**Product**
A two-handed vacuum robot for display glass, delivered in its own service stand.

**Who needs it**
- Builders of OLED lines. It stands in the middle of a cluster of process chambers, takes out a finished sheet and puts in the next.
- About 30 a year, each built to one customer's order. Premium product: reliability comes before price.

**Work**
- Glass 925 x 1,500 x 0.5 mm; payload 4 kg per hand.
- Glass centre at least 3,500 mm from the turn axis.
- With both hands back, it turns inside a 4,500 mm circle.
- Ports spread over 270 degrees; each is a slot 1,100 mm wide and 120 mm high.
- Lift at least 250 mm.
- A hand fully out or back in 4 s, half a turn in 6 s, 250 mm of lift in 4 s.
- Glass supports level within 6 mm.

**Fit**
- Hangs from the chamber floor: 620 mm opening, 24 M16 bolts and two 12 mm dowels on a 690 mm circle, flat sealing land out to 800 mm.
- At most 1,200 mm above that mating face and 1,000 mm below it.
- Stand footprint at most 2.6 x 2.2 m, fittings included, with the same floor interface. It needs a place to hang 50 kg of unplugged cable, 350 mm clear of its side.
- Robot and stand at most 3,500 kg.

**Environment and safety**
- High vacuum day and night; every axis must also work with the chamber vented.
- Outer surfaces in the vacuum at most 30 K above the room.
- A two-channel stop removes torque and holds every axis.
- Mechanical stops catch a runaway.
- Three-phase 200 V, 24 V and clean dry air are available.

**Making**
A general machine and fabrication shop, with foundries, forges, extruders, moulders, gear cutters, platers and catalogue suppliers within reach.

---

**A long reach from a small circle**

The glass centre must go out past 3,500 mm, yet everything must fold into a 2,250 mm radius. A free-hanging folding arm is the obvious answer. But a tilt of 1 mrad at its shoulder drops glass 3,500 mm away by 3.5 mm, and three such joints stand in series. I therefore let a guide beam carry the weight and let the arms only push.

The hands run 3,040 mm along a 3,570 mm beam. The glass centre travels from 945 to 3,985 mm from the turn axis. With both hands back, the fork tips sweep farthest, at a radius of 1,998 mm.

The hands are stacked 90 mm apart, so both use the same narrow port and the lift swaps them. The lower hand stands on rails on the beam's core and rises through slots in the top cover. The upper hand hangs from rails under the side beams and reaches round it.

**Pushing a hand through 3 m of vacuum**

Even a 50 mm ball screw 3 m long, on plain end bearings, whips at about 670 rpm. With a 50 mm lead that is 0.56 m/s, or more than 5 s a stroke, and two such screws add about 90 kg to the head. A long belt would shed dust beside the glass. Two links of 836 mm per hand need only rotary joints, and the driven ones can be sealed.

The wrist runs on a line through the shoulder, so a crank driven at the shoulder alone meets a dead point halfway. I gear the elbow to turn twice as far as the shoulder. One 1 kW motor drives a 2:1 bevel gearbox; belts from its two shaft ends drive a 100:1 reducer at the shoulder and a 50:1 at the elbow.

- Shoulder torque: 3.18 N m x 200 x 0.7 = 445 N m.
- Push at mid-stroke, the weakest place: 445 / (2 x 0.836) = 266 N.
- A smooth 4 s stroke peaks at 0.94 m/s2. The upper hand, estimated at 115 kg, plus glass needs 119 x 0.94 = 112 N. That peak comes at the stroke's ends, where the arm pushes 639 N; the rest would swing 270 kg m2 of links and gearing, or 390 kg at the elbow.

At 0.1 g, friction on rubber pads holds the glass; suction cannot work here.

Each wrist pin hangs on two milled leaves, stiff along the beam and soft across it, so a warm arm does not fight the rails. The pin also floats 3 mm up and down.

**Keeping motors and cables in air**

Vacuum motors would need special windings and could hardly shed heat. Instead the column, hub and upper arms are filled with air, and magnetic-fluid seals close the column, shoulder and elbow joints. The price is cable and air routes through the column and both shoulders. Each arm gets 150 l/min of dry air, which carries 0.0025 x 1.2 x 1,005 = 3 W/K. If the air took all of an estimated mean loss of 65 W, it would warm by about 22 K. The arm also radiates, but about 1 m² of bare aluminium sheds only some 0.6 W/K, so I expect it to run about 65 / 3.6 = 18 K over the room, and warmer beside the motor.

**Turning and lifting the head**

A 3 kW motor turns the head through 96/22 gears and a hollow 35:1 cycloidal reducer: 9.55 x 152.7 x 0.8 gives about 1,150 N m. Half a turn in 6 s, as smooth as the hands' stroke, peaks at 0.43 rad/s2, so the drive can manage 2,670 kg m2. The head, about 1,050 kg, would reach only 2,400 with all its mass at 1.5 m.

The lift is a 50 x 10 ball screw between two size 45 rails, driven by the same motor type through 4:1. It gives 9.55 x 4 x 0.85 x 2π / 0.01 = 20 kN at 125 mm/s. The moving weight is 13.3 kN. Under vacuum the air on the bellows carries 9.6 kN of it, but the lift must also work vented, so I size it for the whole. The brake holds 16 N m against 5.3.

**A beam stiff enough to forget**

Two solid aluminium core bars, 50 x 129 mm, carry the beam from a 780 mm seat. The upper hand at the front end, 1.13 m beyond the seat, bends them by 1,167 x 1,130³ / (3 x 69,000 x 17.9 million) = 0.45 mm. Forks and glass reach ahead of the wrist and add an estimated 0.2 mm. The tilt comes to about 1 mrad, or 1.3 mm over the 1,360 mm of pads.

Box-section side beams carry the outer rails. Ties hold the near one. On the far side the lower hand's drive bracket passes, so an angle girder stiffens that beam instead. Bars this long exceed our mills; they come in two lengths, spliced over the seat.

**Forks: the softest piece**

Each hand has four blades of 50 x 30 x 1.5 mm aluminium tube, bonded to milled roots, with two side bars. Carbon fibre would sag less and ring higher. Aluminium can be cut, drilled and anodised with the rest, and I accept the penalty. Each root has 0.4 degrees of camber against sag, and shims level each fork.

**When control fails**

Every axis has buffers or stops beyond its working range. The turn stop is a steel cup driven through four rubber buffers, which put it back after a blow. Each arm meets buffers on the hub as its hand meets softer ones on the beam, so the thin wrist leaves do not take the arm's energy.

**Making thirty a year**

That volume pays for no casting patterns, and porous castings are a poor wall between air and vacuum. Plates and blocks are milled, shafts turned, the stand sawn and welded, sheet covers laser-cut.

- Head: mostly 6061 aluminium, for low mass on the lift.
- Column, where it meets the vacuum: 304 stainless, piloted and screwed, so welding cannot distort finished fits.
- Base frame and stand: S235, with a chamber flange of 6061.
- Gears and turn stop: 42CrMo4.
- Moulded: only the rubber turn buffers and 60 glass pads.

Motors, reducers, gearboxes, screw, guides, bearings, seals, bellows and belts are bought.

**Cables, assembly and service**

Cables enter at the base plate, hang in a loop to the lift carriage, twist in the column and meet couplers in the hub. Conduits take them to the shoulders, where slack on top of the reducer takes up the swing. A hatch above the couplers lets the head come off without rewiring.

The stand is welded first. The base is built on its own and its carriage lowered in; only then is the left wall tightened, where the carriage puts it. The base goes into the stand, and hub, arms, beam, forearms and hands follow. Each arm is timed and its belts tensioned on the bench. An open front, or windows of 100 x 140 mm at the rear, would let a hand in under a lift that pushes with 20 kN. Sheet covers therefore close the base front and rear. Their slots are 6 mm wide, and the nearest moving part passes 79 mm behind them. The way in is a door in the front cover: taking it off pulls a tongue from a switch, which opens both stop channels.

A brake can still fail, so the door carries a steel prop on its inside. The lift goes to the top before the door comes off; then the prop stands on a low stop, and the carriage can sink 13 mm at most. Even the drive's peak of 45 kN on top of the 13.3 kN of moving weight puts only 58,300 / 1,018 = 57 MPa on its foot.

**Check against the brief**

- Glass and 4 kg per hand: pads suit the sheet, which overhangs them by 70 mm lengthwise; load to be tested.
- Reach: met, 3,985 mm against 3,500. Circle: met, 3,996 mm against 4,500.
- Ports: met, 330 degrees of turn against 270. The part of a hand that enters is about 75 mm high and 720 wide, the glass 925; the slot is 1,100 x 120.
- Lift: met, 300 mm against 250.
- Times: drives suffice by the sums above, and the lift needs only 98 of its 125 mm/s; to be tested with glass.
- Level: estimated 3.5 mm from the forks plus about 1.3 mm from the beam, of 6 mm. The tilt of column, lift guides and base walls must still be added; to be tested.
- Height: met above the mating face, about 1,030 mm of 1,200. Below it is 900 without the supply plugs; these must be chosen to fit, cable bends included, in the 100 mm left.
- Floor interface: met; the O-ring runs at 740 mm, outside the 24 bolts and both dowels.
- Stand: met, 2.32 x 1.95 m over its fittings, of 2.6 x 2.2. Its deck repeats the floor's opening, bolts and dowels; being split in two, it can't seal, nor need it in air. A 400 mm arm takes the cables; 50 kg at its end stress it to 10 MPa.
- Mass: 2,900 kg estimated; to be weighed.
- Vacuum, and working vented: lift force met, 20 kN against 13.3; leakage and outgassing to be tested. Life day and night isn't shown: bellows, belts and cables need a sum.
- Surface temperature: estimated 18 K of 30; the spot beside the motor is to be calculated, and all to be tested.
- Two-channel stop: brakes on all four motors; the cabinet that cuts the torque isn't in the model yet; to be tested.
- Runaway stops: fitted; to be tested.
- Price: not costed.

Weak spots: the forks ring at an estimated 4.7 to 5.5 Hz, so moves must end gently. If an arm runs away and its brake fails too, the shoulder reducer is overloaded and must be inspected. The buffers on the hub still catch the arm itself, so I accept this after two failures at once.

design.py (build123d, millimetres) builds the pieces and their assembly, and ends with product, the parts list, where each made piece names the folder of its shop programs. Its other words: bodies: what moves as one, the first standing still; joins: how the copies of a body hold; joints: a tree, each at 0 in the pose drawn; stops: copies that meet at the end of a range; loops: pins that close a linkage; couples: gears, screws, belts and cables; springs: their two ends; cables: drawn only; order: each copy with the way it comes from, and how far; show: about six seconds of the product at work; yearly: how many are made in a year; spec: the ratings, loads, sizes and flows of such a product; turn: leaves its place by turning; drives: what moves each axis; tools: tool points with their payload. Part 1 of 6:

FILE: design.py
"""Two-handed vacuum robot for display glass, hung in its service stand: lift, turn, and two link arms that push fork hands along a guide beam."""
import math
from collections import defaultdict, namedtuple
from contextlib import contextmanager
from functools import cache

from build123d import *


def grid(xs, ys):
    return [(x, y) for x in xs for y in ys]


def both(*values):
    return [sign * v for v in values for sign in (-1, 1)]


def polar(radius, angle):
    return radius * math.cos(math.radians(angle)), radius * math.sin(math.radians(angle))


def bolt_circle(d, count, start=0, centre=(0, 0)):
    return [(centre[0] + x, centre[1] + y) for x, y in (polar(d / 2, start + 360 * k / count) for k in range(count))]


# ---- Fasteners and seals: ISO 273 medium holes, ISO 4762 heads, face grooves for 23 % squeeze
PITCH = {3: 0.5, 4: 0.7, 5: 0.8, 6: 1, 8: 1.25, 10: 1.5, 12: 1.75, 16: 2}
CLEARANCE = {3: 3.4, 4: 4.5, 5: 5.5, 6: 6.6, 8: 9, 10: 11, 12: 13.5, 16: 17.5}
HEAD = {3: 5.5, 4: 7, 5: 8.5, 6: 10, 8: 13, 10: 16, 12: 18, 16: 24}
KEY = {3: 2.5, 4: 3, 5: 4, 6: 5, 8: 6, 10: 8, 12: 10, 16: 14}
COUNTERBORE = {3: 6.5, 4: 7.5, 5: 9.5, 6: 11, 8: 15, 10: 18, 12: 20}
FLUSH = {m: m + 1 for m in COUNTERBORE}  # depth of a counterbore that takes the whole head
SUNK_HEAD, BUTTON_HEAD, BUTTON_HEIGHT = 2.24, 1.9, 0.55  # in thread diameters: ISO 10642 and ISO 7380
WASHER, WASHER_SEAT = {6: (6.4, 12, 1.6), 10: (10.5, 20, 2), 12: (13, 24, 2.5)}, {6: 13, 10: 22, 12: 26}  # ISO 7089, hardened: under class 12.9 heads on aluminium
CORD, GROOVE_W, GROOVE_DEPTH = 3, 4, 2.3
PIN, PIN_L, PIN_DEPTH = 6, 16, 9  # the dowels of the hands
DOWEL_SLOT_PLAY, DOWEL_SLOT_RUN = 0.02, 2  # across and along the slot that takes the second of two dowels far apart
DIAMOND_PLAY, DIAMOND_LAND, DIAMOND_WAIST = 0.005, 0.25, 0.7  # in pin diameters: the head of a diamond pin, which clocks a piece beside its pilot or round dowel
DIAMOND_PRESS = 0.02  # its shank is p6 in an H7 hole, so that it can't turn
LEAD_IN, PILOT_PLAY, WIDE_PILOT_PLAY, LOOSE_PLAY, KEY_PLAY, RUBBER_GRIP, CLAMP_GAP = 0.5, 0.04, 0.1, 0.2, 0.3, 0.3, 0.5

# ---- The pose
TURN_POSE = -38

# ---- Stand
STAND_W, STAND_H, POST, TUBE_WALL, TUBE_R, POST_CAP = 1800, 1250, 150, 5, 10, 8
SPAN, POST_AT = STAND_W - 2 * POST, (STAND_W - POST) / 2
SILL_Z, SILL_H = 35, 125
BRACE_W, BRACE_RUN, BRACE_ANGLE, FLOOR_BRACE_RUN = 125, 550, 35.5, 690
PAD_W, PAD_H, PAD_T, PAD_Z = 140, 170, 25, 650
DECK_L, DECK_T = 1600, 25
DECK_HOLE, DECK_BOLTS, DECK_BOLT_HOLE, DECK_BOLT_ACCESS = 620, [-140, 0, 140], 19, 30  # wide for the welded frame
SIDE_ARM_L, SIDE_ARM_H, SIDE_ARM_W, SIDE_ARM_WALL, SIDE_ARM_Z, SIDE_ROD, SIDE_ROD_Z = 400, 90, 50, 3, 1105, 25, 848
LUG_L, LUG_H, LUG_T, LUG_EYE, LUG_Y = 115, 100, 12, 34, {1: -POST_AT, -1: -600}
SIGN_T = 1
SIGNS = {"Data plate": ((305, 135), [(-725, 1172)]), "Warning plate": ((128, 128), [(-450, 1172), (-312, 1172), (-180, 1172)]),
         "Notice plate": ((250, 55), [(18, 1170)]), "Name plate": ((245, 90), [(765, 1225)])}
BOX_W, BOX_H, BOX_D, BOX_WALL, BOX_LID = 200, 112, 60, 3, 8
BOX_LID_SCREWS, BOX_SOCKET, BOX_INSERT = grid(both(90), both(46)), (12, -8), (26, 50, 12)
BOX_SCREWS, BOX_TERMINALS, GROMMET_HOLE, GROMMET_BORE, GROMMET_HEAD = grid(both(65), [0]), 14, 18, 12, 24

# ---- Base frame
BASE_AF, BASE_Z, BASE_T, FLANGE_T = 900, 376, 39, 50  # base, carriage and foot are ground from 40 plate
FLOOR_Z, FLANGE_Z = BASE_Z + BASE_T, STAND_H - FLANGE_T
FRAME_H = FLANGE_Z - FLOOR_Z
WALL_X, WALL_T, WALL_W, WALL_GROOVE, WALL_SCREW_Y = 415, 30, 280, 5, [-105, 0, 105]  # WALL_X: the floor of the groove that the rail lies in
WALL_MIDDLE, WALL_DOWEL_Y = WALL_X - WALL_GROOVE + WALL_T / 2, both(52)
UPRIGHT_W, UPRIGHT_D, UPRIGHT_X, UPRIGHT_Y, UPRIGHT_SCREW = 60, 50, 385, 167, 10
UPRIGHT_HOLES = [545, 605, 830]
FRAME_SCREWS = grid(both(WALL_MIDDLE), WALL_SCREW_Y) + grid(both(UPRIGHT_X + UPRIGHT_SCREW), both(UPRIGHT_Y))
FRAME_DOWELS, FRAME_SUNK = grid([WALL_MIDDLE], WALL_DOWEL_Y), 16  # the right wall is the lift's datum
CHAMBER_BOLTS, CHAMBER_DOWELS, CHAMBER_RING = bolt_circle(690, 24, 7.5), bolt_circle(690, 2, 90), 740  # the face for the chamber floor: its O-ring runs outside every hole in that floor
COVER_T, COVER_R, COVER_INSET, COVER_FACETS, COVER_SCREW_AT = 1.5, 3, 5, (45, 90, 135), 120
COVER_LIP, COVER_MIDDLE, COVER_SLOTS, COVER_SLOT = (BASE_AF / 2 + 1, 135), 418, (130, 60, 2, 11), (110, 6, 2.5)  # the lips close the gaps beside the uprights; the slots are too narrow for a finger
DOOR_W, DOOR_T, DOORWAY, DOOR_FACET = 340, 4, (290, 760, 10), 270
SWITCH, SWITCH_AT, SWITCH_SCREWS, SWITCH_GRIP, SWITCH_SLOT, SWITCH_LEAD = (30, 70, 30), (110, -440), grid([0], [28, 48]), 10, 20, 61
TONGUE, TONGUE_FOOT, TONGUE_SCREWS, TONGUE_AT = (12, 3, 30), (40, 14, 4), grid(both(14), [0]), (SWITCH_AT[0], FLOOR_Z + SWITCH[2] / 2)
GUARD_W, GUARD_H, GUARD_T, GUARD_X, GUARD_Z, GUARD_SPACER, GUARD_SCREW_Z = 130, 580, 2, -320, 800, 40, [560, 1040]
GUARD_SCREW_X, GUARD_Y, GUARD_HOLE = 10, -UPRIGHT_Y - UPRIGHT_D / 2 - GUARD_SPACER, (-338, 670)
LOOP_D, LOOP_Y, LOOP_FIXED_X, LOOP_MOVING_X, LOOP_Z, LOOP_BOTTOM = 42, -250, -215, 45, 925, 660  # corrugated conduit NW36, hung between two glands
GLAND_HOLE, GLAND_HEAD, HOLDER_T, HOLDER_R, HOLDER_X, HOLDER_W, HOLDER_SCREW_X = 50, 58, 20, 33, -330, 14, [-315, -275]
GUARD_NOTCH, CABLE_RISER = (-310, 950), (-290, -215)  # the cables rise behind the guard and arch through its corner
BRACKET_W, BRACKET_Y = 224, -135
BRACKET_SCREWS, BRACKET_WINDOW, BRACKET_WINDOWS = grid([LOOP_MOVING_X - 45, LOOP_MOVING_X + 45], [-150]), (50, 44, 12), grid([LOOP_MOVING_X - 70, LOOP_MOVING_X + 70], [-210])
AIR_INLETS, AIR_TUBE, AIR_INLET = grid([-360, -336], [-212]), 6, (12, 17, 20, 14)  # the fitting: stud, across flats, high, tip
HANDLE_SPAN, HANDLE_H, HANDLE_D, HANDLE_Y, HANDLE_Z = 160, 42, 14, -120, [720, 1010]
Socket = namedtuple("Socket", "at d flange square")
SOCKETS = POWER_SOCKET, SIGNAL_SOCKET = Socket((-290, -190), 50, 66, 26), Socket((-210, -190), 38, 52, 20)  # shell sizes 32 and 24: neither takes the other's plug
EARTH_AT, EARTH_LUG_T, EARTH_LUG_L, EARTH_LUG_D, LOCK_WASHER = [(-287, -262), (-255, -262)], 1, 20, 6, (6.4, 11, 0.7)  # supply and hub, on spots kept free of paint
INTERLOCK_HOLE, INTERLOCK_HOLE_D, BUSH_HEAD = (-75, -270), 24, 32
BOARD_L, BOARD_W, BOARD_T, BOARD_AT, BOARD_SPACER, BOARD_HOLES = 130, 80, 1.6, (-5, -385), 15, grid(both(59), both(34))
BOARD_PLUGS = {"controller": (-33.75, 28), "home": (-12, 28), "limit": (4, 28), "top": (20, 28), "bottom": (36, 28), "interlock": (-36.25, -26), "door": (40, -26)}
SENSOR_L, SENSOR_W, SENSOR_T, SENSOR_PITCH = 32, 18, 8, 20

# ---- Servo motors and bevel gearboxes, to catalogue sizes
Servo = namedtuple("Servo", "flange thick spigot spigot_h pcd screw stator brake encoder shaft shaft_l key key_h")
BIG_SERVO, ARM_SERVO = Servo(130, 12, 110, 6, 145, 8, 140, 42, 28, 22, 50, 8, 3), Servo(80, 8, 70, 3, 90, 6, 125, 45, 30, 19, 35, 6, 2.5)
Gearbox = namedtuple("Gearbox", "cube face output servo square screw ratio")
LIFT_GEARBOX, ARM_GEARBOX = Gearbox(140, 85, 50, BIG_SERVO, 53, 10, 4), Gearbox(90, 58, 30, ARM_SERVO, 35, 6, 2)
Plug = namedtuple("Plug", "d receptacle key nose")
POWER_PLUG, ENCODER_PLUG = Plug(24, 18, 3, 14), Plug(19, 13, 2, 11)
PLUG_H, RECEPTACLE_H, PLUG_NOSE, PLUG_GRIP = 22, 10, 26, 0.04

# ---- Guides: THK HSR45R and HSR25R sizes, which bear as much pulled off the rail as pressed on it
Guide = namedtuple("Guide", "rail_w rail_h rail_screw rail_sunk block_w block_l height skirt square block_screw thread")
LIFT_GUIDE, HAND_GUIDE = Guide(45, 38, 12, 17, 86, 139, 70, 10, 60, 10, 17), Guide(23, 22, 6, 9, 48, 83, 40, 5.5, 35, 6, 8)

# ---- Lift
LIFT_STROKE, LIFT_LEAD = 300, 10
LIMIT_AT, BUFFER_AT, STOP_AT = 2, 5, 13  # past each end of the working stroke: limit sensor, buffers, steel stops
LIFT_RAIL_L, LIFT_RAIL_Z, LIFT_RAIL_HOLES = 750, 795, range(-315, 316, 105)
CARRIAGE_Z, CARRIAGE_T, CARRIAGE_X, CARRIAGE_Y, CARRIAGE_END_Y = 1070, 39, WALL_X - LIFT_GUIDE.height, 225, 180
CARRIAGE_TOP, CARRIAGE_TOOLING = CARRIAGE_Z + CARRIAGE_T, grid(both(170), both(185))
CHEEK_T, CHEEK_W, CHEEK_H, CHEEK_SCREW_Y, LIFT_BLOCK_Z = 40, 200, 310, [-60, 0, 60], [805, 1025]
CHEEK_X, CHEEK_Z, CHEEK_DOWEL_Y = CARRIAGE_X - CHEEK_T / 2, CARRIAGE_Z - CHEEK_H, both(86)
GUSSET_D, GUSSET_H, GUSSET_T, GUSSET_TOE, GUSSET_TOP_SCREWS, GUSSET_SCREWS = 80, 200, 40, 30, [25, 60], [70, 125, 180]  # from the cheek, and down from the plate
LIFT_BUFFER, LOW_STOP_D, LOW_STOP_H = (50, CHEEK_Z - LIFT_STROKE - BUFFER_AT - FLOOR_Z, 12), 36, CHEEK_Z - LIFT_STROKE - STOP_AT - FLOOR_Z  # the buffer: across, high, stud
LOW_BUFFERS, LOW_STOPS = grid(both(CHEEK_X), [70]), grid(both(CHEEK_X), [-70])
PROP_D, PROP_CUP, PROP_GRIP, PROP_AT, PROP_SCREW_Z = 42, 8, 16, (0, 520), [50, 250]  # PROP_AT: where it hangs on the door
PROP_L = LIFT_STROKE + PROP_CUP
HIGH_STOP_AT, HIGH_STOP_L, HIGH_STOP_W, HIGH_STOP_FACE, HIGH_STOP_SCREWS, HIGH_BUFFER_X = (285, 145), 100, 50, 40, grid([0, 35], [0]), -22
HIGH_STOP_H, HIGH_BUFFER_SEAT = FLANGE_Z - CARRIAGE_TOP - STOP_AT, FLANGE_Z - CARRIAGE_TOP - BUFFER_AT - LIFT_BUFFER[1]
SCREW_AT, SCREW_D = (230, -110), 50
GEARBOX_PILOT, GEARBOX_DOWELS = 90, grid(both(55), [0])
SCREW_SEAT, SCREW_END, SCREW_Z, SCREW_TOP = 40, 30, 470, 1185
NUT_D, NUT_L, NUT_FLANGE, NUT_FLANGE_T, NUT_SCREWS, NUT_FLOAT = 75, 108, 110, 18, bolt_circle(93, 6), 1
HOUSING_W, HOUSING_H, THRUST_D, THRUST_W, THRUST_SHOULDER, THRUST_LEDGE, THRUST_PROUD = 130, 67, 72, 15, 64, 8, 3
HOUSING_Z = FLOOR_Z + LIFT_GEARBOX.cube
THRUST_Z = HOUSING_Z + HOUSING_H + THRUST_PROUD - 2 * THRUST_W
THRUST_CAP_D, THRUST_CAP_T, THRUST_CAP_SCREWS, LOCKNUT_D, LOCKNUT_H = 110, 10, bolt_circle(92, 4), 56, 22
BELLOWS_ID, BELLOWS_OD, BELLOWS_FLANGE_T, BELLOWS_TOP_D, BELLOWS_WAVES = 320, 375, 15, 500, 12
BELLOWS_SHUT, BELLOWS_RESERVE, BELLOWS_HAT, BELLOWS_HAT_T = 105, 7, 385, 8  # the reserve is what it has left with the lift on its steel stops
FLANGE_BORE, BELLOWS_SCREWS, BELLOWS_RING = 436, bolt_circle(478, 12, 15), 452

# ---- Column and turn drive
FOOT_D, FOOT_T, FOOT_SCREWS, FOOT_RING, FOOT_TOOLING, FOOT_DOWELS = 430, 39, bolt_circle(405, 12, 15), 370, bolt_circle(405, 4), bolt_circle(405, 2, 60)
FOOT_BORE, FOOT_SEAT, FOOT_TOP = 262, 3, CARRIAGE_TOP + FOOT_T
TUBE_D, TUBE_BORE, TUBE_Z = 260, 238, FOOT_TOP - FOOT_SEAT
TUBE_FLANGE, TUBE_FLANGE_T, TUBE_RELIEF, TUBE_SCREWS, TUBE_RING = 314, 35, 20, bolt_circle(284, 12), 302
COLLAR_Z, COLLAR_D, COLLAR_RING_D, COLLAR_RING_H, COLLAR_SCREWS = 1413, 292, 302, 28, bolt_circle(280, 12)
COLLAR_HOLE_ANGLE, COLLAR_HOLE_Z = -75, 1585
COLLAR_PILOT, COLLAR_PILOT_H, COLLAR_SEAL = 246, 6, 250
CAP_Z, CAP_D, CAP_T, CAP_SCREWS = 1657, 298, 18, bolt_circle(281, 12)
NECK_D, NECK_TOP = 200, 1771
NECK_Z, NECK_SHOULDER, NECK_ROOM, NECK_FLOOR, NECK_SCREWS = 1545, 218, 146, 72, bolt_circle(173, 12, 15)
SPINDLE_DOWEL, NECK_DOWEL, NECK_RING, NECK_PILOT, NECK_FLOAT = polar(62, 0), polar(86.5, 0), 192, 6, 0.5
STEADY_D, STEADY_W, MAIN_SEAL_D, MAIN_SEAL_H = 250, 24, 260, 70  # ball bearing 61840 and the seal above it
MAIN_SEAL_Z = CAP_Z - MAIN_SEAL_H
SEAL_CLAMP_D, SEAL_CLAMP_H, SEAL_CLAMP_SLIT, SEAL_CLAMP_SEAT, SEAL_CLAMP_ROOM = 236, 11, 1, 10, (240, 14)  # on the seal's sleeve, and its room in the cap
STEADY_Z, COLLAR_H = MAIN_SEAL_Z - NECK_FLOAT - STEADY_W, CAP_Z - CLAMP_GAP - COLLAR_Z
SPINDLE_Z, SPINDLE_D, SPINDLE_BORE, SPINDLE_FLANGE, SPINDLE_FLANGE_T = 1105, 150, 100, 230, 20
SPINDLE_SCREWS, SPINDLE_TOP_SCREWS = bolt_circle(195, 8, 22.5), bolt_circle(124, 12, 15)
RV_FLANGE, RV_FLANGE_T, RV_BODY, RV_BELOW, RV_ABOVE, RV_OUTPUT, RV_INPUT, RV_HOLLOW, RV_RATIO = 370, 25, 285, 70, 25, 250, 120, 76, 35
RV_CIRCLE = 340
RV_SCREWS, RV_INPUT_SCREWS = bolt_circle(RV_CIRCLE, 8, 22.5), bolt_circle(98, 6)
MODULE, WHEEL_TEETH, PINION_TEETH, BACKLASH, GEAR_W, GEAR_Z, GEAR_PILOT, PINION_HUB, PINION_HUB_L = 2.5, 96, 22, 0.15, 25, 974, 4, 44, 16
PINION_X = -MODULE * (WHEEL_TEETH + PINION_TEETH) / 2
GEAR_CASE_H, GEAR_CASE_FLOOR, GEAR_CASE_LOBE, GEAR_CASE_SUNK, PINION_ROOM = 100, 23, 140, 16, 68
GEAR_CASE_SCREWS, GEAR_CASE_RING, MOTOR_RING = [polar(RV_CIRCLE / 2, angle) for angle in range(-135, 136, 45)], 300, 120
NIPPLE, NIPPLE_AT, VENT, VENT_ANGLE, VENT_Z = (8, 10, 14, 6.5), (100, -60), (10, 14, 14, 12), 247.5, 47
GEAR_CASE_Z = CARRIAGE_Z - RV_FLANGE_T - GEAR_CASE_H
CABLE_TUBE_D, CABLE_TUBE_BORE, CABLE_TUBE_Z, CABLE_TUBE_FLANGE, CABLE_TUBE_FLANGE_T = 70, 64, 905, 112, 5
CABLE_TUBE_TOP, CABLE_TUBE_SCREWS, CABLE_TUBE_BUSH = SPINDLE_Z - 1, bolt_circle(90, 4), (56, CABLE_TUBE_BORE, 76, 15)
LIP_SEAL_D, LIP_SEAL_W = 85, 8
DOG_D, DOG_T, DOG_Z, DOG_REACH, TURN_SENSOR_R, TURN_RANGE = 96, 20, 915, 72, 62, 165
DOG_ANGLE = 179 - TURN_RANGE  # half of the finger: it reaches the limit sensor one degree past each end of the range
TURN_STOP_R, TURN_STOP_DROP, TURN_STOP_NOSE, NOSE_REACH, NOSE_H = 110, 12, 6, 130, 30  # the nose's half angle
TURN_STOP_Z, TURN_STOP_SHOULDER = SPINDLE_Z + SPINDLE_FLANGE_T + 2, 166
CUP_R, CUP_FLOOR, JAW_H, JAW_ANGLE, JAW_CORNER = TURN_STOP_R + 7, NOSE_H + 6, 72, 12, 11  # a jaw's half angle
TURN_BUFFER_PIP = 10  # holds a buffer off the cup's wall and the driver
TURN_BUFFER_R, TURN_BUFFER_H, DRIVER_T, DRIVER_PIN, DRIVER_PIN_L, DRIVER_PIN_DEPTH = (78, 108), 60, 40, 20, 50, 16
DRIVER_Z = TURN_STOP_Z + CUP_FLOOR + JAW_H + CLAMP_GAP
STOP_LUG_ANGLE, STOP_LUG_R, STOP_LUG_RELIEF = 178 - TURN_RANGE - TURN_STOP_NOSE, 118, 16  # meets the nose two degrees past each end of the range

# ---- Hub and conduits
HUB_Z, HUB_T, HUB_X, HUB_BOSS_Y, HUB_ROOT_X, SHOULDER_Y, LOBE_R = 1775, 65, 395, 150, 190, 590, 155
HUB_TOP, HUB_BOSS_D, HUB_BOSS_H = HUB_Z + HUB_T, 290, 12
HUB_ROOM, HUB_ROOM_DEPTH, HUB_SCREWS, HUB_DOWELS = (700, 205, 40), 48, grid(both(60, 340), both(131)), [(-280, -131), (280, 131)]
HUB_SPARE_HOLES = grid(both(155), both(98)) + grid(both(262), both(37))
HUB_EARTH = (125, 58)  # on a spot kept bare
LOBE_COVER_D, LOBE_COVER_T, LOBE_SCREWS = 200, 8, bolt_circle(183, 6, 30)
LOBE_ROOM, LOBE_ROOM_DEPTH, LOBE_COVER_SUNK, LOBE_RING = 146, 45, 5, 158
CONDUIT_D, CONDUIT_BORE, CONDUIT_R, CONDUIT_Y, CONDUIT_KNEE, CONDUIT_ANGLE = 24, 21, 72, 560, 235, 40
CONDUIT_Z, TEE_X, TEE_W, TEE_H, TEE_SOCKET = HUB_Z + HUB_T / 2, 555, 70, 44, 10
TEE_ROOM, TEE_ROOM_DEPTH, TEE_RING, TEE_SCREWS, TEE_COVER_T = 44, 36, 53, grid(both(26), both(26)), 5
UNION_L, UNION_D, UNION_NUT, UNION_NUT_L, UNION_SOCKET = 110, 32, 36, 20, 25
STUB_L = TEE_X - TEE_W / 2 + TEE_SOCKET - HUB_X
UNION_Y = TEE_W / 2 - TEE_SOCKET + STUB_L - UNION_SOCKET
COUPLER_Z, COUPLER_X, CABLE_COUPLER, ENCODER_COUPLER, AIR_COUPLER = 26, 150, (16, 60, 20), (12, 50, 20), (12, 40, 58)  # in the hub's room: across, long, and off the middle
PORT_D, PORT_T, PORT_SCREWS, PORT_RING = 58, 12, bolt_circle(45, 4, 45), 28

# ---- Arms
LINK, WRIST_X = 836, 1520
ARM_POSE = math.degrees(math.acos(WRIST_X / (2 * LINK)))
ARM_Z, ARM_H, ARM_R, ARM_WALL = 1855, 120, 140, 25
ARM_TOP, LIFTING_HOLES = ARM_Z + ARM_H, [(745, 70), (795, 70)]
TOP_ROOM_R, TOP_ROOM_END, LOW_ROOM_R, LOW_ROOM_START, ROOM_CORNER, LEDGE_Z = 105, 360, 108, 320, 30, 73
BELT_WAY, BELT_WAY_X, RING_OFFSET = (140, 156, 15), 400, 7
LID_T, LID_RIM, LID_END = 10, 27, BELT_WAY_X + BELT_WAY[0] / 2  # bulges 0.7 mm under the air inside
LID_SCREWS = [*(polar(123, angle) for angle in (135, 180, 225)), *grid(range(0, 441, 110), both(123)), *grid([LID_END + 18], both(50))]
STEPS, STEP_H, STEP_EDGE = [(ARM_R + 4, 288), (120, 308), (100, 335)], 20, 6  # motor cover: half width and start of each step
STEP_SCREWS = [*grid([360, 510, 660, 810], both(128)), *grid([299], both(50)), *bolt_circle(256, 8, 0, (LINK, 0))[:2], bolt_circle(256, 8, 0, (LINK, 0))[-1]]
SUMP_R, SUMP_START, SUMP_DEPTH, TRAY_DEPTH = 70, 345, 54, 29  # rooms in the motor cover
WAVE_FLANGE, WAVE_FLANGE_T, WAVE_BODY, WAVE_H, WAVE_OUTPUT, WAVE_INPUT, WAVE_HOLLOW, WAVE_NOSE = 190, 14, 158, 44, 134, 75, 44, 9  # size 45
WAVE_SCREWS, WAVE_INPUT_SCREWS, SHOULDER_RATIO, ELBOW_RATIO = bolt_circle(176, 12, 15), bolt_circle(62, 5), 100, 50
SHAFT_D, SHAFT_L, SHAFT_PILOT, SHAFT_SCREWS, SHAFT_RING, SHAFT_DOWEL = 120, 48, 4, bolt_circle(88, 8, 22.5), 108, polar(44, 0)
SHAFT_KEEPERS, SHAFT_INNER_DOWEL = bolt_circle(88, 2, 90), polar(44, 180)
ARM_SEAL_D, ARM_SEAL_H, ARM_SEAL_PILOT, ARM_SEAL_LIP, ARM_SEAL_FLOAT = 160, 19, 3, 136, 0.5
SHAFT_BORE, SLEEVE_D, SLEEVE_BORE, SLEEVE_FLANGE, SLEEVE_FLANGE_T = 41, 40, 36, 48, 3
SLEEVE_Z, SLEEVE_BUSH = HUB_TOP - SHAFT_PILOT - SLEEVE_FLANGE_T, (30, SLEEVE_BORE, SLEEVE_D, 10)
PULLEY_TEETH, PULLEY_D, PULLEY_W, PULLEY_RIM, BELT_W, BELT_T, BELT_PITCH = 36, 90.3, 24, 1.5, 20, 2.5, 8  # HTD 8M
IDLER_D, IDLER_W, IDLER_STUD, IDLER_Y, IDLER_TRAVEL = 85, 26, 22, -51, 22  # midway between the pulleys; its travel gives 4 mm of belt and takes 5
SLIDE, SLIDE_T, SLIDE_BOSS, SLIDE_H, SLIDE_SCREWS = (140, 46, 8), 12, 40, 47, grid(both(56), [0])
DRIVE_X, DRIVE_PLATE, DRIVE_PLATE_T, DRIVE_SCREWS = 400, (130, 208, 20), 8, grid([-14, 46], both(91))
REGISTER = 3  # of the pulleys and the spacer, on the diameter of the reducer's input
HIGH_PULLEY_Z, LOW_PULLEY_Z = ARM_WALL + WAVE_H + WAVE_NOSE - REGISTER, -51
PULLEY_SPACER_L, PULLEY_SPACER_D = ARM_H - HIGH_PULLEY_Z - LOW_PULLEY_Z - PULLEY_W + REGISTER, 80
BELL_FLANGE, BELL_NECK, BELL_H, BELL_BORE, BELL_BEARING_Z, BELL_BEARING = 56, 110, 121, 88, 112, (WAVE_INPUT, 95, 10)  # heights from the reducer's seat; ball bearing 61815
SHOULDER_BELL_D, SHOULDER_BELL_ROOM, SHOULDER_BELL_T, SHOULDER_BEARING, SHOULDER_BEARING_Z = 200, 104, 5, (55, 72, 9), 12.5  # ball bearing 61811, and its height in the pulley
TRAY_Z = HIGH_PULLEY_Z + PULLEY_W + 1 + SHOULDER_BELL_T  # the bell's top, where the cables' slack lies
SLACK_R, SLACK_PITCH, CABLE_CLAMP, CABLE_CLAMP_WAY, CABLE_CLAMP_SCREW = 64, 7.5, (16, 44, 11), (23, 8), (0, 22)
ARM_BUFFER, ARM_BUFFER_AT, ARM_BUFFER_H = (50, 40, 10), 200, 42  # along the arm from the shoulder, and over the hub
ARM_STOP_T, ARM_STOP_H, ARM_STOP_EAR, ARM_STOP_BACK = 30, 70, (80, 45), (165, 325)
ARM_STOP_SCREWS, ARM_STOP_DOWELS = grid(both(135), [345, 425]), grid(both(95), [385])
FOREARM_Z, FOREARM_T, ELBOW_R, WRIST_R = ARM_TOP - ARM_WALL + SHAFT_L - 2 * SHAFT_PILOT, 33, 85, 65
FOREARM_TOP, FOREARM_LID, FOREARM_LID_T, FOREARM_LID_X, FOREARM_LID_SCREWS = FOREARM_Z + FOREARM_T, (620, 112, 12), 2, 430, grid([-290, 0, 290], both(48))
FOREARM_POCKETS, FOREARM_POCKET, FOREARM_SKIN, FOREARM_VENT = [-200, 0, 200], (188, 80, 12), 5, 6
ELBOW_CAP_D, ELBOW_CAP_T, ELBOW_CAP_SCREWS, ELBOW_CAP_RING, ELBOW_SCREW_SUNK = 152, 8, bolt_circle(136, 6), 120, 13
WRIST_BORE, WRIST_SEAT, WRIST_BEARING_W, WRIST_LIP, WRIST_CAP_D, WRIST_CAP_T, WRIST_CAP_SCREWS = 25, 52, 15, 44, 84, 5, bolt_circle(69, 4, 45)  # 6205
PIN_Z, PIN_COLLAR_Z, PIN_COLLAR_D, PIN_SHANK = FOREARM_Z + 6, FOREARM_TOP + 7, 40, 12  # the pin floats 3 mm up and down

# ---- Beam
BEAM_FRONT, BEAM_REAR, BEAM_Y, BEAM_TOP, END_T, SHEET_T = -1850, 1720, 310, 2090, 20, 1.5
BEAM_L, BEAM_X = BEAM_REAR - BEAM_FRONT, (BEAM_FRONT + BEAM_REAR) / 2
BEAM_JOINT = -30  # core bars and side beams come in two lengths, so that the router can mill them true
LENGTH_ROOM = 2  # between those lengths, and at each end of the girder: only the outer ends of core bars and side beams seat
LENGTHS = {"front": (BEAM_FRONT, BEAM_JOINT - LENGTH_ROOM), "rear": (BEAM_JOINT, BEAM_REAR)}
FISH_PLATE, FISH_SCREWS, CORE_FISH_Z, SIDE_FISH_Z = (240, 80, 16), grid(both(30, 65, 100), both(22)), 1986, 2026  # over each joint
CORE_Z, CORE_H, CORE_W, CORE_Y = 1906, 129, 50, 185
CORE_TOP, CORE_IN, CORE_OUT = CORE_Z + CORE_H, CORE_Y - CORE_W / 2, CORE_Y + CORE_W / 2
SIDE_H, SIDE_W, SIDE_WALL = 120, 50, 12
SIDE_Z, SIDE_Y, SIDE_IN = BEAM_TOP - SIDE_H, BEAM_Y - SIDE_W / 2, BEAM_Y - SIDE_W
RIB_X, RIB_T, TIE_Z, TIE_W, TIE_H = [-1760, *range(-1300, 1300, 360), 1695], 30, [1994, 2022], 40, 50  # ribs and ties
TIES = {-1: RIB_X[:-1], 1: [RIB_X[0], RIB_X[-1]]}  # near and far side: the lower hand's hanger runs between the far ones
GIRDER_Z, GIRDER_T, GIRDER_FOOT, GIRDER_KEY_HOLE = 1900, 12, 50, 7  # stiffens the far side beam, which has no ties between its ends
GIRDER_FRONT, GIRDER_REAR = BEAM_FRONT + LENGTH_ROOM, BEAM_REAR - LENGTH_ROOM
GIRDER_IN, GIRDER_SCREWS = SIDE_IN - GIRDER_T, grid([BEAM_X + x for x in range(-1620, 1621, 360)], [1995, 2065])
SPARE_HOLES, SIGHT_HOLE, SIGHT_HOLE_D = grid(range(-1510, 1100, 420), [2047]), (-1670, 2017), 50
EDGE_HOLES = grid(range(-1560, 1600, 180), [1978])
CORE_END_SCREWS, SIDE_END_SCREWS = [1930, 1970], grid(both(19), both(54))
INNER_RAIL_Y, OUTER_RAIL_Y, HAND_RAIL_L, HAND_RAIL_HOLES = 182, 288, 3400, range(-1680, 1681, 60)
RAIL_SEAT, RAIL_SEAT_X, RAIL_PLAY, MASTER = 3, -1715, 0.5, {"inner": 1, "outer": -1}  # the groove's depth and start; each pair's master rail lies on the side of its arm
SEAT_L, SEAT_ROOM, SEAT_ROOM_X, SEAT_FLOOR, SEAT_SCREWS, SEAT_SUNK, SEAT_EYES = 780, (180, 232, 20), 220, 20, grid(both(90, 330), both(CORE_Y)), 20, grid(both(350), both(60))
CORE_DOWELS = {"front": (BEAM_JOINT - 25, -370), "rear": (BEAM_JOINT + 50, 370)}  # in each length of core bar: for a hole in the beam seat, and for a slot
HATCH, HATCH_T, HATCH_HOLE, HATCH_RING, HATCH_SCREWS = (230, 226, 15), 10, 196, 210, grid(both(96), both(94))
TRAY_NEAR_Y, TRAY_SCREW_STEP, TRAY_HOLES = 256, 400, {90: grid([640, 1330], [-50]), 24: [(1520, 20)], 7: [*grid([1437], [-94, -6]), (1135, -135)]}
TRAYS = {"front": (BEAM_FRONT, -SEAT_L / 2 - 2), "rear": (SEAT_L / 2 + 2, BEAM_REAR)}
GUTTER_L, GUTTER_TOP, GUTTER_LIP, GUTTER_SCREW_Z, GUTTER_SCREWS = BEAM_L / 2 - 1, 1982, 8, 1976, both(290, 800)
SLOT_IN, SLOT_OUT, STRIP_SCREWS, ROOF_JOINT, ROOF_SCREW_Y = 167, 197, both(270, 800), RIB_X[4], 110
ROOFS = {"front": (BEAM_FRONT, ROOF_JOINT - 0.5), "rear": (ROOF_JOINT + 0.5, BEAM_REAR)}
HAND_BUFFER, HAND_BUFFER_BORE, BUFFER_RECESS, BUFFER_RECESS_DEPTH = (30, 65, 6), 18, 44, 10  # the recess is in the end plate
STOP_L, STOP_W, STOP_H, STOP_BUFFER_H, STOP_SCREWS = -BEAM_FRONT - BEAM_REAR - BUFFER_RECESS_DEPTH, 40, 51, 39, grid([25, 60], [0])

# ---- Hands: x from the wrist
CARRIAGE_L, BLOCK_X = 280, both(90)
STRIKER, HAND_OVERRUN = (7, 40, 12), BEAM_REAR + BUFFER_RECESS_DEPTH - HAND_BUFFER[1] - CARRIAGE_L / 2 - WRIST_X  # the lips that meet the buffers, and their gap at the working ends
SHOULDER_OVERRUN = round(ARM_POSE - math.degrees(math.acos((WRIST_X + HAND_OVERRUN) / (2 * LINK))), 2)  # an arm meets its buffer as its hand meets theirs
BLOCK_PAD, BLOCK_GRIP = (50, 9, 5), 9  # the shoulder that each block is pushed against, and the metal under its screws' heads
SHOE_T, SHOE_IN, SHOE_NOTCH, PANEL_IN, PANEL_OUT, PANEL_SCREWS = 16, 262, (28, 24, 6), 322, 350, both(40, 115)
PANEL_PINS, HANGER_PINS, SADDLE_PINS, WRIST_LINK_PINS = both(78), both(88), both(38), grid(both(35), [543])
SHOE_TOP, PANEL_Y = SIDE_Z + RAIL_SEAT - HAND_GUIDE.height, (PANEL_IN + PANEL_OUT) / 2
WING_Z, WING_T, WING_TIP_T, WING_Y, WING_KNEE, HAND_FRONT, BAR_REAR = 2066, 32, 23, 720, 460, -152, 100
END_BLOCK_Y, END_BLOCK_SCREWS = 625, [(-125, 650), (-125, 697), (-30, 697), (10, 650)]
BAR_H = 76
BAR_FLOOR, BAR_SUNK, LOW_BAR_Z, HAND_PITCH, LOW_BAR_Y = 16, 32, 2106, 90, 500
HIGH_BAR_Z = LOW_BAR_Z + HAND_PITCH
SADDLE_Z, SADDLE_T, SADDLE_NECK, SADDLE_SCREWS = CORE_TOP - RAIL_SEAT + HAND_GUIDE.height, 15, (200, 22), [-75, 0, 75]
HANGER_IN, HANGER_OUT, HANGER_L, HANGER_SCREWS = 216, 242, 200, both(25, 65)
KEEL_Z, KEEL_T, RISER_IN, RISER_OUT, RISER_L, WRIST_PLATE_Z, WRIST_PLATE_T = 1875, 18, 372, 400, 200, 2040, 22
HANGER_Y, RISER_Y = (HANGER_IN + HANGER_OUT) / 2, (RISER_IN + RISER_OUT) / 2
LEAF_T, LEAF_END, LEAF_FRAME, LEAF_ROOM, LEAF_EYE = 3, 100, 115, 32, 40  # the two leaves that carry a wrist pin
WRIST_LINK_IN, WRIST_LINK_SCREWS = 530, grid([-70, 0, 70], [543])
FORK_Y, ROOT_W, ROOT_H, ROOT_REAR, ROOT_SCREWS = both(75, 225), 46.8, 50, 65, [-120, -70, -20, 30]
ROOT_DEPTHS, ROOT_FLANGE, ROOT_WEB = [(-1125, 48), (-400, 64), (-240, 64), (-170, ROOT_H)], 10, 3  # an I section: x and depth
SHIM, SHIM_T, SHIM_X = (90, 46, 3), 1, [sum(ROOT_SCREWS[:2]) / 2, sum(ROOT_SCREWS[2:]) / 2]  # two packs under each root
CLAMP_T, CLAMP_Y, CLAMP_REAR, CLAMP_ROOM = 10, 275, 88, 0.5
BLADE_W, BLADE_H, BLADE_WALL, BLADE_L, BLADE_REAR, TONGUE_L = 50, 30, 1.5, 2260, -1225, 150
FORK_CAMBER = 0.4  # degrees, milled into each root; drawn without the 14 mm of sag that it cancels
SIDE_BAR_W, TUBE_PLUG_T, GLUE_GAP = 20, 4, 0.1
SIDE_BAR_Y, FORK_RIB_X, FORK_RIB_W, FORK_RIB_T = 350, [-45 - 725 * k for k in range(4)], 16, 8  # ribs and pads: from the blades' rear end
PAD_X, PAD_D, PAD_HIGH, PAD_STEM = [-1240 + 340 * k for k in range(-2, 3)], 16, 5, 7  # a sheet 1500 long overhangs them by 70


# ======== Features that many pieces share

def spots(way, points):
    """Places on a face, each with its z pointing out of the face."""
    return [Plane(origin=p, z_dir=way).location for p in points]


def up(z, points=((0, 0),)):
    return [Pos(x, y, z) for x, y in points]


def down(z, points=((0, 0),)):
    return [Pos(x, y, z) * Rot(180, 0, 0) for x, y in points]


def along_x(sign, x, points):
    return spots((sign, 0, 0), [(x, y, z) for y, z in points])


def along_y(sign, y, points):
    return spots((0, sign, 0), [(x, y, z) for x, z in points])


def on(frame, local):
    return [frame * place for place in local]


def about(centre, points):
    return [(centre[0] + x, centre[1] + y) for x, y in points]


HANGING, STANDING = (Align.CENTER, Align.CENTER, Align.MAX), (Align.CENTER, Align.CENTER, Align.MIN)


def drill(places, d, depth):
    """Plain holes; a tapped hole is drawn at its major diameter."""
    with Locations(*places):
        Cylinder(d / 2, depth, align=HANGING, mode=Mode.SUBTRACT)


def screw_holes(places, m, depth, sunk=0):
    drill(places, CLEARANCE[m], depth)
    if sunk:
        drill(places, COUNTERBORE[m], sunk)


def washer_holes(places, m, depth, sunk):
    screw_holes(places, m, depth)
    drill(places, WASHER_SEAT[m], sunk)


def hole_and_slot(z, pair, d, depth):
    """For two dowels far apart, from z up by depth, or down if it is negative: the hole locates, and the slot, which points at it, clocks."""
    hole, slot = map(Vector, pair)
    with BuildSketch(Plane.XY.offset(z)) as plan:
        with Locations(hole):
            Circle(d / 2)
        SlotCenterPoint(slot, slot + (hole - slot).normalized() * DOWEL_SLOT_RUN / 2, d + DOWEL_SLOT_PLAY)
    extrude(plan.sketch, depth, mode=Mode.SUBTRACT)


def flare(places, d, mouth):
    with Locations(*places):
        Cone(d / 2, mouth / 2, (mouth - d) / 2, align=HANGING, mode=Mode.SUBTRACT)


def countersunk(places, m, depth):
    drill(places, CLEARANCE[m], depth)
    flare(places, CLEARANCE[m], SUNK_HEAD * m + 0.2)


def seat(places, d, depth):
    """A bore that locates something, with its lead-in."""
    drill(places, d, depth)
    flare(places, d, d + 2 * LEAD_IN)


def ring_groove(places, d):
    """The face groove for an O-ring of that mean diameter."""
    with BuildSketch(*[Plane(p) for p in places]) as groove:
        Circle((d + GROOVE_W) / 2)
        Circle((d - GROOVE_W) / 2, mode=Mode.SUBTRACT)
    extrude(groove.sketch, -GROOVE_DEPTH, mode=Mode.SUBTRACT)


def half_section(*corners, edge=LEAD_IN):
    """Half of a turned piece from (diameter, z) corners, listed anticlockwise, with its outer corners chamfered."""
    points, rim = [Vector(d / 2, z) for d, z in corners], []
    for a, b, c in zip(points[-1:] + points, points, points[1:] + points[:1]):
        convex = edge and b.X > 0 and (b - a).cross(c - b).Z > 0
        rim += [b + (a - b).normalized() * edge, b + (c - b).normalized() * edge] if convex else [b]
    with BuildSketch(Plane.XZ) as section:
        Polygon(*rim, align=None)
    return section.sketch


def ring_section(bore, d, z0, z1, edge=LEAD_IN):
    return half_section((bore, z0), (d, z0), (d, z1), (bore, z1), edge=edge)


def bent_section(plane, corners, thickness, radius):
    """Sheet that follows the corners on its inner side."""
    with BuildSketch(plane) as section:
        with BuildLine():
            FilletPolyline(*corners, radius=radius)
            offset(amount=thickness, side=Side.RIGHT)
        make_face()
    return section.sketch


def d_outline(z, centre, end, radius, corner):
    """Round about x = centre, and square with rounded corners at x = end."""
    with BuildSketch(Plane.XY.offset(z)) as outline:
        with Locations(((centre + end) / 2, 0)):
            Rectangle(abs(end - centre), 2 * radius)
        with Locations((centre, 0)):
            Circle(radius)
        fillet(outline.vertices().filter_by(lambda v: abs(v.X - end) < 0.01), corner)
    return outline.sketch


def rounded(z, points, radius):
    with BuildSketch(Plane.XY.offset(z)) as outline:
        Polygon(*points, align=None)
        fillet(outline.vertices(), radius)
    return outline.sketch


def sector(inner, outer, half_angle, middle=0):
    with BuildSketch() as outline:
        Circle(outer)
        Circle(inner, mode=Mode.SUBTRACT)
        Polygon((0, 0), *(polar(2 * outer, middle + angle) for angle in both(half_angle)), align=None, mode=Mode.INTERSECT)
    return outline.sketch


def pocket(z, depth, size, centres=((0, 0),)):
    """Rounded pockets of size (length, width, corner), from z up by depth, or down if it is negative."""
    with BuildSketch(Plane.XY.offset(z)) as plan:
        with Locations(*centres):
            RectangleRounded(*size)
    extrude(plan.sketch, depth, mode=Mode.SUBTRACT)


def tube_section(plane, w, h, wall, radius=0):
    with BuildSketch(plane) as section:
        if radius:
            RectangleRounded(w, h, radius)
            RectangleRounded(w - 2 * wall, h - 2 * wall, radius - wall, mode=Mode.SUBTRACT)
        else:
            Rectangle(w, h)
            Rectangle(w - 2 * wall, h - 2 * wall, mode=Mode.SUBTRACT)
    return section.sketch


def keyed_bore(z, d, key, key_h):
    """A shaft with its DIN 6885 key toward +x."""
    with BuildSketch(Plane.XY.offset(z)) as section:
        Circle(d / 2)
        Rectangle(d / 2 + key_h, key, align=(Align.MIN, Align.CENTER))
    return section.sketch


def gear_outline(teeth):
    """Involute teeth of 20 degrees, one of them on +x, with the root rounded as a hob leaves it."""
    pitch, pressure = MODULE * teeth / 2, math.radians(20)
    base, root, tip = pitch * math.cos(pressure), pitch - 1.25 * MODULE, pitch + MODULE
    involute = lambda angle: math.tan(angle) - angle
    half = lambda r: math.degrees((math.pi * MODULE / 2 - BACKLASH) / (2 * pitch) + involute(pressure) - involute(math.acos(min(base / r, 1))))
    start = root + 0.3 * MODULE
    flank = [(root, half(start) + math.degrees(0.1 * MODULE / root)), *((r, half(r)) for r in (start + (tip - start) * k / 4 for k in range(5)))]
    with BuildSketch() as outline:
        with BuildLine():
            for k in range(teeth):
                rise, fall = [[polar(r, 360 * k / teeth + side * a) for r, a in flank] for side in (-1, 1)]
                Spline(rise)
                Line(rise[-1], fall[-1])
                Spline(fall[::-1])
                Line(fall[0], polar(root, 360 * (k + 1) / teeth - flank[0][1]))
        make_face()
    return outline.sketch


# ======== Standard parts and bought units

def hex_socket(z, across, depth):
    with BuildSketch(Plane.XY.offset(z)) as socket:
        RegularPolygon(across / 2, 6, major_radius=False)
    extrude(socket.sketch, -depth, mode=Mode.SUBTRACT)


@cache
def make_cap_screw(m, length):
    with BuildPart() as screw:
        Cylinder(HEAD[m] / 2, m, align=STANDING)
        Cylinder(m / 2, length, align=HANGING)
        hex_socket(m, KEY[m], 0.55 * m)
    return screw.part


@cache
def make_button_screw(m, length):
    with BuildPart() as screw:
        revolve(half_section((0, -length), (m, -length), (m, 0), (BUTTON_HEAD * m, 0), (1.7 * m, 0.22 * m), (0.85 * m, BUTTON_HEIGHT * m), (0, BUTTON_HEIGHT * m), edge=0), Axis.Z)
        hex_socket(BUTTON_HEIGHT * m, KEY[m - 1], 0.4 * m)
    return screw.part


@cache
def make_sunk_screw(m, length):
    with BuildPart() as screw:
        revolve(half_section((0, -length), (m, -length), (m, (1 - SUNK_HEAD) * m / 2), (SUNK_HEAD * m, 0), (0, 0), edge=0), Axis.Z)
        hex_socket(0, KEY[{8: 6, 10: 8}.get(m, m - 1)], 0.4 * m)
    return screw.part


@cache
def make_set_screw(m, length):
    with BuildPart() as screw:
        Cylinder(m / 2, length, align=HANGING)
        hex_socket(0, m / 2, m / 2)
    return screw.part


@cache
def make_port_fitting(m, across, height, tip, bore=0):
    """A grease nipple, vent plug or air fitting: a stud, a hexagon and a round tip. A bore of its own, if a tube runs through it."""
    with BuildPart() as fitting:
        Cylinder(m / 2, m, align=HANGING)
        with BuildSketch():
            RegularPolygon(across / 2, 6, major_radius=False)
        extrude(amount=height / 2)
        Cylinder(tip / 2, height, align=STANDING)
        chamfer(fitting.edges().group_by(Axis.Z)[-1], 1)
        if bore:
            drill(up(height), bore, height + m)
    return fitting.part

@cache
def make_ring(bore, d, width, edge=0):
    """A bearing's ring, a seal's sleeve or housing, or a dowel, standing on z = 0."""
    with BuildPart() as ring:
        revolve(ring_section(bore, d, 0, width, edge), Axis.Z)
    return ring.part


@cache
def make_diamond_pin(d, length):
    """A locating pin, standing on z = 0: a round shank, and a head that bears on two lands, toward +y and -y, and gives along x."""
    shank, head, land, waist, edge = d + DIAMOND_PRESS, d * (1 - DIAMOND_PLAY), d * DIAMOND_LAND, d * DIAMOND_WAIST, d / 10
    with BuildPart() as pin:
        revolve(half_section((0, 0), (shank - 2 * edge, 0), (shank, edge), (shank, length / 2), (head, length / 2), (head, length - edge), (head - 2 * edge, length), (0, length), edge=0), Axis.Z)
        with BuildSketch(Plane.XY.offset(length / 2)):
            Circle(d)
            Polygon((waist / 2, 0), (land / 2, d / 2), (-land / 2, d / 2), (-waist / 2, 0), (-land / 2, -d / 2), (land / 2, -d / 2), align=None, mode=Mode.SUBTRACT)
        extrude(amount=length / 2, mode=Mode.SUBTRACT)
    return pin.part


def raceway(bore, d):
    return bore + 0.32 * (d - bore)


def make_inner_ring(bore, d, width):
    return make_ring(bore, raceway(bore, d), width)


def make_outer_ring(bore, d, width):
    return make_ring(raceway(bore, d) + 0.1, d, width)


@cache
def make_arm_seal(housing):
    d, play = ARM_SEAL_D - ARM_SEAL_FLOAT, 0.05 * housing
    with BuildPart() as sleeve:
        revolve(ring_section(SHAFT_D, raceway(SHAFT_D, d) + 2 * play, 0, ARM_SEAL_H, 0), Axis.Z)
        revolve(ring_section(SHAFT_D, (SHAFT_D + d) / 2 + 2 * play, 10 - play, 16 + play, 0), Axis.Z)
    return make_ring(SHAFT_D, d, ARM_SEAL_H).cut(sleeve.part) if housing else sleeve.part


SEAL_CLAMP_SCREW = [(-(NECK_D + SEAL_CLAMP_D) / 4, MAIN_SEAL_H + SEAL_CLAMP_SLIT + SEAL_CLAMP_H / 2)]
SEAL_CLAMP_TAP = (along_y(1, -SEAL_CLAMP_SLIT, SEAL_CLAMP_SCREW), 4, 12)


@cache
def make_main_seal_sleeve():
    """Its slit clamp drives it, and holds it down on the neck with 2.8 kN against the air's 640 N."""
    sleeve_d, clamp = raceway(NECK_D, MAIN_SEAL_D), MAIN_SEAL_H + SEAL_CLAMP_SLIT
    with BuildPart() as sleeve:
        revolve(half_section((NECK_D, 0), (sleeve_d, 0), (sleeve_d, clamp), (SEAL_CLAMP_D, clamp), (SEAL_CLAMP_D, clamp + SEAL_CLAMP_H), (NECK_D, clamp + SEAL_CLAMP_H), edge=0), Axis.Z)
        with Locations(up(MAIN_SEAL_H)):
            Box(SEAL_CLAMP_D, SEAL_CLAMP_D, SEAL_CLAMP_SLIT, align=(Align.MAX, Align.CENTER, Align.MIN), mode=Mode.SUBTRACT)
            Box(SEAL_CLAMP_D, 2 * SEAL_CLAMP_SLIT, 2 * SEAL_CLAMP_H, align=(Align.MAX, Align.CENTER, Align.MIN), mode=Mode.SUBTRACT)
        screw_holes(along_y(1, NECK_D / 2, SEAL_CLAMP_SCREW), 4, NECK_D / 2, NECK_D / 2 - SEAL_CLAMP_SEAT)
        drill(*SEAL_CLAMP_TAP)
    return sleeve.part


@cache
def make_o_ring(d):
    with BuildPart() as ring:
        Torus(d / 2, CORD / 2)
    return ring.part


def lid_ring_path(z=0, grow=0):
    return d_outline(z, 0, LID_END + RING_OFFSET + grow, TOP_ROOM_R + RING_OFFSET + grow, ROOM_CORNER + RING_OFFSET + grow)


def cover_ring_path(z=0, grow=0):
    return d_outline(z, LINK, LOW_ROOM_START - RING_OFFSET - grow, LOW_ROOM_R + RING_OFFSET + grow, ROOM_CORNER + RING_OFFSET + grow)


def hub_ring_path(z=0, grow=0):
    with BuildSketch(Plane.XY.offset(z)) as path:
        RectangleRounded(HUB_ROOM[0] + 2 * (RING_OFFSET + grow), HUB_ROOM[1] + 2 * (RING_OFFSET + grow), HUB_ROOM[2] + RING_OFFSET + grow)
    return path.sketch


def path_groove(path, z, way):
    extrude(path(z, GROOVE_W / 2).cut(path(z, -GROOVE_W / 2)), way * GROOVE_DEPTH, dir=(0, 0, 1), mode=Mode.SUBTRACT)


@cache
def make_laid_ring(path):
    """An O-ring as it lies in a groove that isn't round."""
    wire = path().wire()
    with BuildPart() as ring:
        with BuildSketch(Plane(wire @ 0, z_dir=wire % 0)):
            Circle(CORD / 2)
        sweep(path=wire)
    return ring.part


@cache
def make_buffer(d, height, stud):
    with BuildPart() as buffer:
        Cylinder(d / 2, height, align=STANDING)
        chamfer(buffer.edges().sort_by(Axis.Z)[-1], d / 10)
        Cylinder(stud / 2, 1.5 * stud, align=HANGING)
    return buffer.part


@cache
def make_hand_buffer():
    """Hollow, so that it folds to a third of its height. Drawn without its waists"""
    with BuildPart() as buffer:
        add(make_buffer(*HAND_BUFFER))
        drill(up(HAND_BUFFER[1]), HAND_BUFFER_BORE, HAND_BUFFER[1] - HAND_BUFFER[2])
    return buffer.part


@cache
def make_spacer(m, length):
    with BuildPart() as spacer:
        with BuildSketch():
            RegularPolygon(HEAD[m] / 2, 6, major_radius=False)
        extrude(amount=length)
        Cylinder(m / 2, 1.5 * m, align=HANGING)
        drill(up(length), m, 2.5 * m)
    return spacer.part


def rail_section(guide, play=0):
    """Across a rail that runs along x; the blocks grip its waist."""
    w, h, waist = guide.rail_w / 2 + play, guide.rail_h, 0.1 * guide.rail_w
    side = [(w, 0), (w, 0.45 * h + play), (w - waist, 0.55 * h + play), (w - waist, 0.7 * h - play), (w, 0.8 * h - play), (w, h + play)]
    with BuildSketch(Plane.YZ) as section:
        Polygon(*side, *[(-y, z) for y, z in reversed(side)], align=None)
    return section.sketch


@cache
def make_rail(guide, length, holes):
    with BuildPart() as rail:
        extrude(rail_section(guide), length / 2, both=True)
        screw_holes(up(guide.rail_h, grid(holes, [0])), guide.rail_screw, guide.rail_h, guide.rail_sunk)
    return rail.part


def block_screws(guide):
    return grid(both(guide.square / 2), both(guide.square / 2))


@cache
def make_block(guide):
    with BuildPart() as block:
        with Locations((0, 0, guide.skirt)):
            Box(guide.block_l, guide.block_w, guide.height - guide.skirt, align=STANDING)
        extrude(rail_section(guide, 0.05), guide.block_l, both=True, mode=Mode.SUBTRACT)
        drill(up(guide.height, block_screws(guide)), guide.block_screw, guide.thread)
    return block.part


def servo_screws(servo):
    return bolt_circle(servo.pcd, 4, 45)


def servo_body(servo):
    return servo.pcd - HEAD[servo.screw] - 5


def servo_plugs(servo):
    """The power and the encoder receptacle, on opposite sides; a plug's cable leaves along its x."""
    return [Plane((servo_body(servo) / 2, 0, 20 - servo.stator), (0, 0, 1), (1, 0, 0)).location,
            Plane((-0.4 * servo.flange, 0, -servo.stator - servo.brake - servo.encoder / 2), (0, -1, 0) if servo is BIG_SERVO else (0, 0, 1), (-1, 0, 0)).location]


def receptacle(place, plug):
    with Locations(place):
        Cylinder(plug.receptacle / 2, RECEPTACLE_H, align=STANDING)
        Box(plug.receptacle + 2, plug.key, RECEPTACLE_H, align=STANDING)


@cache
def make_servo_stator(servo):
    """The flange's face lies at z = 0, the shaft points to +z."""
    with BuildPart() as stator:
        with BuildSketch():
            RectangleRounded(servo.flange, servo.flange, servo.screw)
        extrude(amount=-servo.thick)
        with BuildSketch():
            RegularPolygon(servo_body(servo) / 2, 8, major_radius=False, rotation=22.5)
        extrude(amount=-servo.stator)
        Cylinder((servo.spigot - PILOT_PLAY) / 2, servo.spigot_h, align=STANDING)
        drill(up(servo.spigot_h), servo.shaft + 0.1, servo.stator + servo.spigot_h)
        drill(down(-servo.stator), servo.flange / 2 + 1, servo.stator - 2 * servo.thick)
        screw_holes(up(0, servo_screws(servo)), servo.screw, servo.thick)
        receptacle(servo_plugs(servo)[0], POWER_PLUG)
    return stator.part


@cache
def make_servo_rotor(servo):
    rear, core, front = -servo.stator - servo.brake - servo.encoder / 2, servo.flange / 2, -2 * servo.thick - 0.5
    with BuildPart() as rotor:
        revolve(half_section((0, rear), (servo.shaft, rear), (servo.shaft, 0.5 - servo.stator), (core, 0.5 - servo.stator), (core, front), (servo.shaft, front),
                             (servo.shaft, servo.shaft_l), (0, servo.shaft_l)), Axis.Z)
        extrude(keyed_bore(servo.shaft_l - 2, servo.shaft - 2, servo.key, servo.key_h + 1), -0.65 * servo.shaft_l)
    return rotor.part


@cache
def make_servo_brake(servo):
    with BuildPart() as brake:
        revolve(ring_section(servo.shaft + 0.1, servo_body(servo) - 2, -servo.stator - servo.brake, -servo.stator), Axis.Z)
    return brake.part


@cache
def make_servo_encoder(servo):
    top = -servo.stator - servo.brake
    with BuildPart() as encoder:
        with BuildSketch(Plane.XY.offset(top)):
            RectangleRounded(0.8 * servo.flange, 0.8 * servo.flange, 0.25 * servo.flange)
        extrude(amount=-servo.encoder)
        drill(up(top), servo.shaft + 0.1, servo.encoder / 2 + 0.5)
        receptacle(servo_plugs(servo)[1], ENCODER_PLUG)
    return encoder.part


@cache
def make_motor_plug(size):
    with BuildPart() as plug:
        Cylinder(size.d / 2, PLUG_H, align=STANDING)
        with BuildSketch(Plane.YZ):
            with Locations((0, PLUG_H - 8)):
                Circle(size.nose / 2)
        extrude(amount=PLUG_NOSE)
        Cylinder((size.receptacle - PLUG_GRIP) / 2, RECEPTACLE_H, align=STANDING, mode=Mode.SUBTRACT)
        Box(size.receptacle + 2, size.key, RECEPTACLE_H, align=STANDING, mode=Mode.SUBTRACT)
    return plug.part


def gearbox_screws(box):
    return grid(both(box.square), both(box.square))


def gearbox_motor(box):
    """Where the motor sits: on the +x face, its receptacles toward +y and -y."""
    return Plane((box.face, 0, 0), (0, 1, 0), (-1, 0, 0)).location


def gearbox_taps(box):
    motor = [gearbox_motor(box) * place for place in down(0, servo_screws(box.servo))]
    return [(up(box.cube / 2, gearbox_screws(box)) + down(-box.cube / 2, gearbox_screws(box)), box.screw, 2.5 * box.screw), (motor, box.servo.screw, 2.5 * box.servo.screw)]


def crown_wheel(box, play=0):
    """The room that the gear takes on the output shaft."""
    return ring_section(0, 0.75 * box.cube + 2 * play, -0.3 * box.cube - play, -0.2 * box.cube + play, 0)


@cache
def make_gearbox_case(box):
    """About its centre: the output along z, the input along x."""
    face = along_x(1, box.face, [(0, 0)])
    with BuildPart() as case:
        Box(box.cube, box.cube, box.cube)
        fillet(case.edges().filter_by(Axis.Z), 5)
        with BuildSketch(Plane.YZ):
            RectangleRounded(box.servo.flange, box.servo.flange, box.servo.screw)
        extrude(amount=box.face)
        if box is LIFT_GEARBOX:
            with Locations(up(box.cube / 2)):
                Cylinder((GEARBOX_PILOT - PILOT_PLAY) / 2, 4, align=STANDING)
            drill(down(-box.cube / 2, GEARBOX_DOWELS), 10, 16)
        drill(up(box.cube), box.output + 0.1, 2 * box.cube)
        revolve(crown_wheel(box, 0.1), Axis.Z, mode=Mode.SUBTRACT)
        drill(face, box.servo.spigot, box.servo.spigot_h + 0.5)
        drill(face, box.servo.shaft + 14.1, box.face)
        for places, m, depth in gearbox_taps(box):
            drill(places, m, depth)
    return case.part


@cache
def make_gearbox_input(box):
    """In the motor's coordinates."""
    servo = box.servo
    with BuildPart() as sleeve:
        revolve(ring_section(0, servo.shaft + 14, servo.spigot_h + 0.2, box.face - box.output / 2 - 0.2), Axis.Z)
        extrude(keyed_bore(0, servo.shaft, servo.key, servo.key_h + 0.2), servo.shaft_l + 0.2, mode=Mode.SUBTRACT)
    return sleeve.part


@cache
def make_lift_gearbox_output():
    with BuildPart() as sleeve:
        Cylinder(LIFT_GEARBOX.output / 2, LIFT_GEARBOX.cube - 4)
        revolve(crown_wheel(LIFT_GEARBOX), Axis.Z)
        extrude(keyed_bore(0, SCREW_END, 8, 3.2), LIFT_GEARBOX.cube, both=True, mode=Mode.SUBTRACT)
    return sleeve.part


ARM_GEARBOX_Z = LEDGE_Z - DRIVE_PLATE_T - ARM_GEARBOX.cube / 2


@cache
def make_arm_gearbox_output():
    with BuildPart() as shaft:
        revolve(ring_section(0, ARM_SERVO.shaft, LOW_PULLEY_Z - ARM_GEARBOX_Z, HIGH_PULLEY_Z + PULLEY_W - ARM_GEARBOX_Z), Axis.Z)
        Cylinder(ARM_GEARBOX.output / 2, ARM_GEARBOX.cube + 4)
        revolve(crown_wheel(ARM_GEARBOX), Axis.Z)
        for z in (LOW_PULLEY_Z, HIGH_PULLEY_Z):
            extrude(keyed_bore(z + 2 - ARM_GEARBOX_Z, ARM_SERVO.shaft - 2, ARM_SERVO.key, ARM_SERVO.key_h + 1), PULLEY_W - 4)
    return shaft.part


@cache
def make_ball_screw():
    """With its ends as ordered: keyed, threaded M40 x 1.5 for the locknut, and ground for the bearings."""
    shoulder, step = THRUST_Z + 2 * THRUST_W - SCREW_Z, THRUST_Z - LOCKNUT_H - 8 - SCREW_Z
    with BuildPart() as screw:
        revolve(half_section((0, 0), (SCREW_END, 0), (SCREW_END, step), (SCREW_SEAT, step), (SCREW_SEAT, shoulder), (SCREW_D, shoulder),
                             (SCREW_D, SCREW_TOP - SCREW_Z), (0, SCREW_TOP - SCREW_Z)), Axis.Z)
        extrude(keyed_bore(5, SCREW_END - 2, 8, 4), 70)
    return screw.part
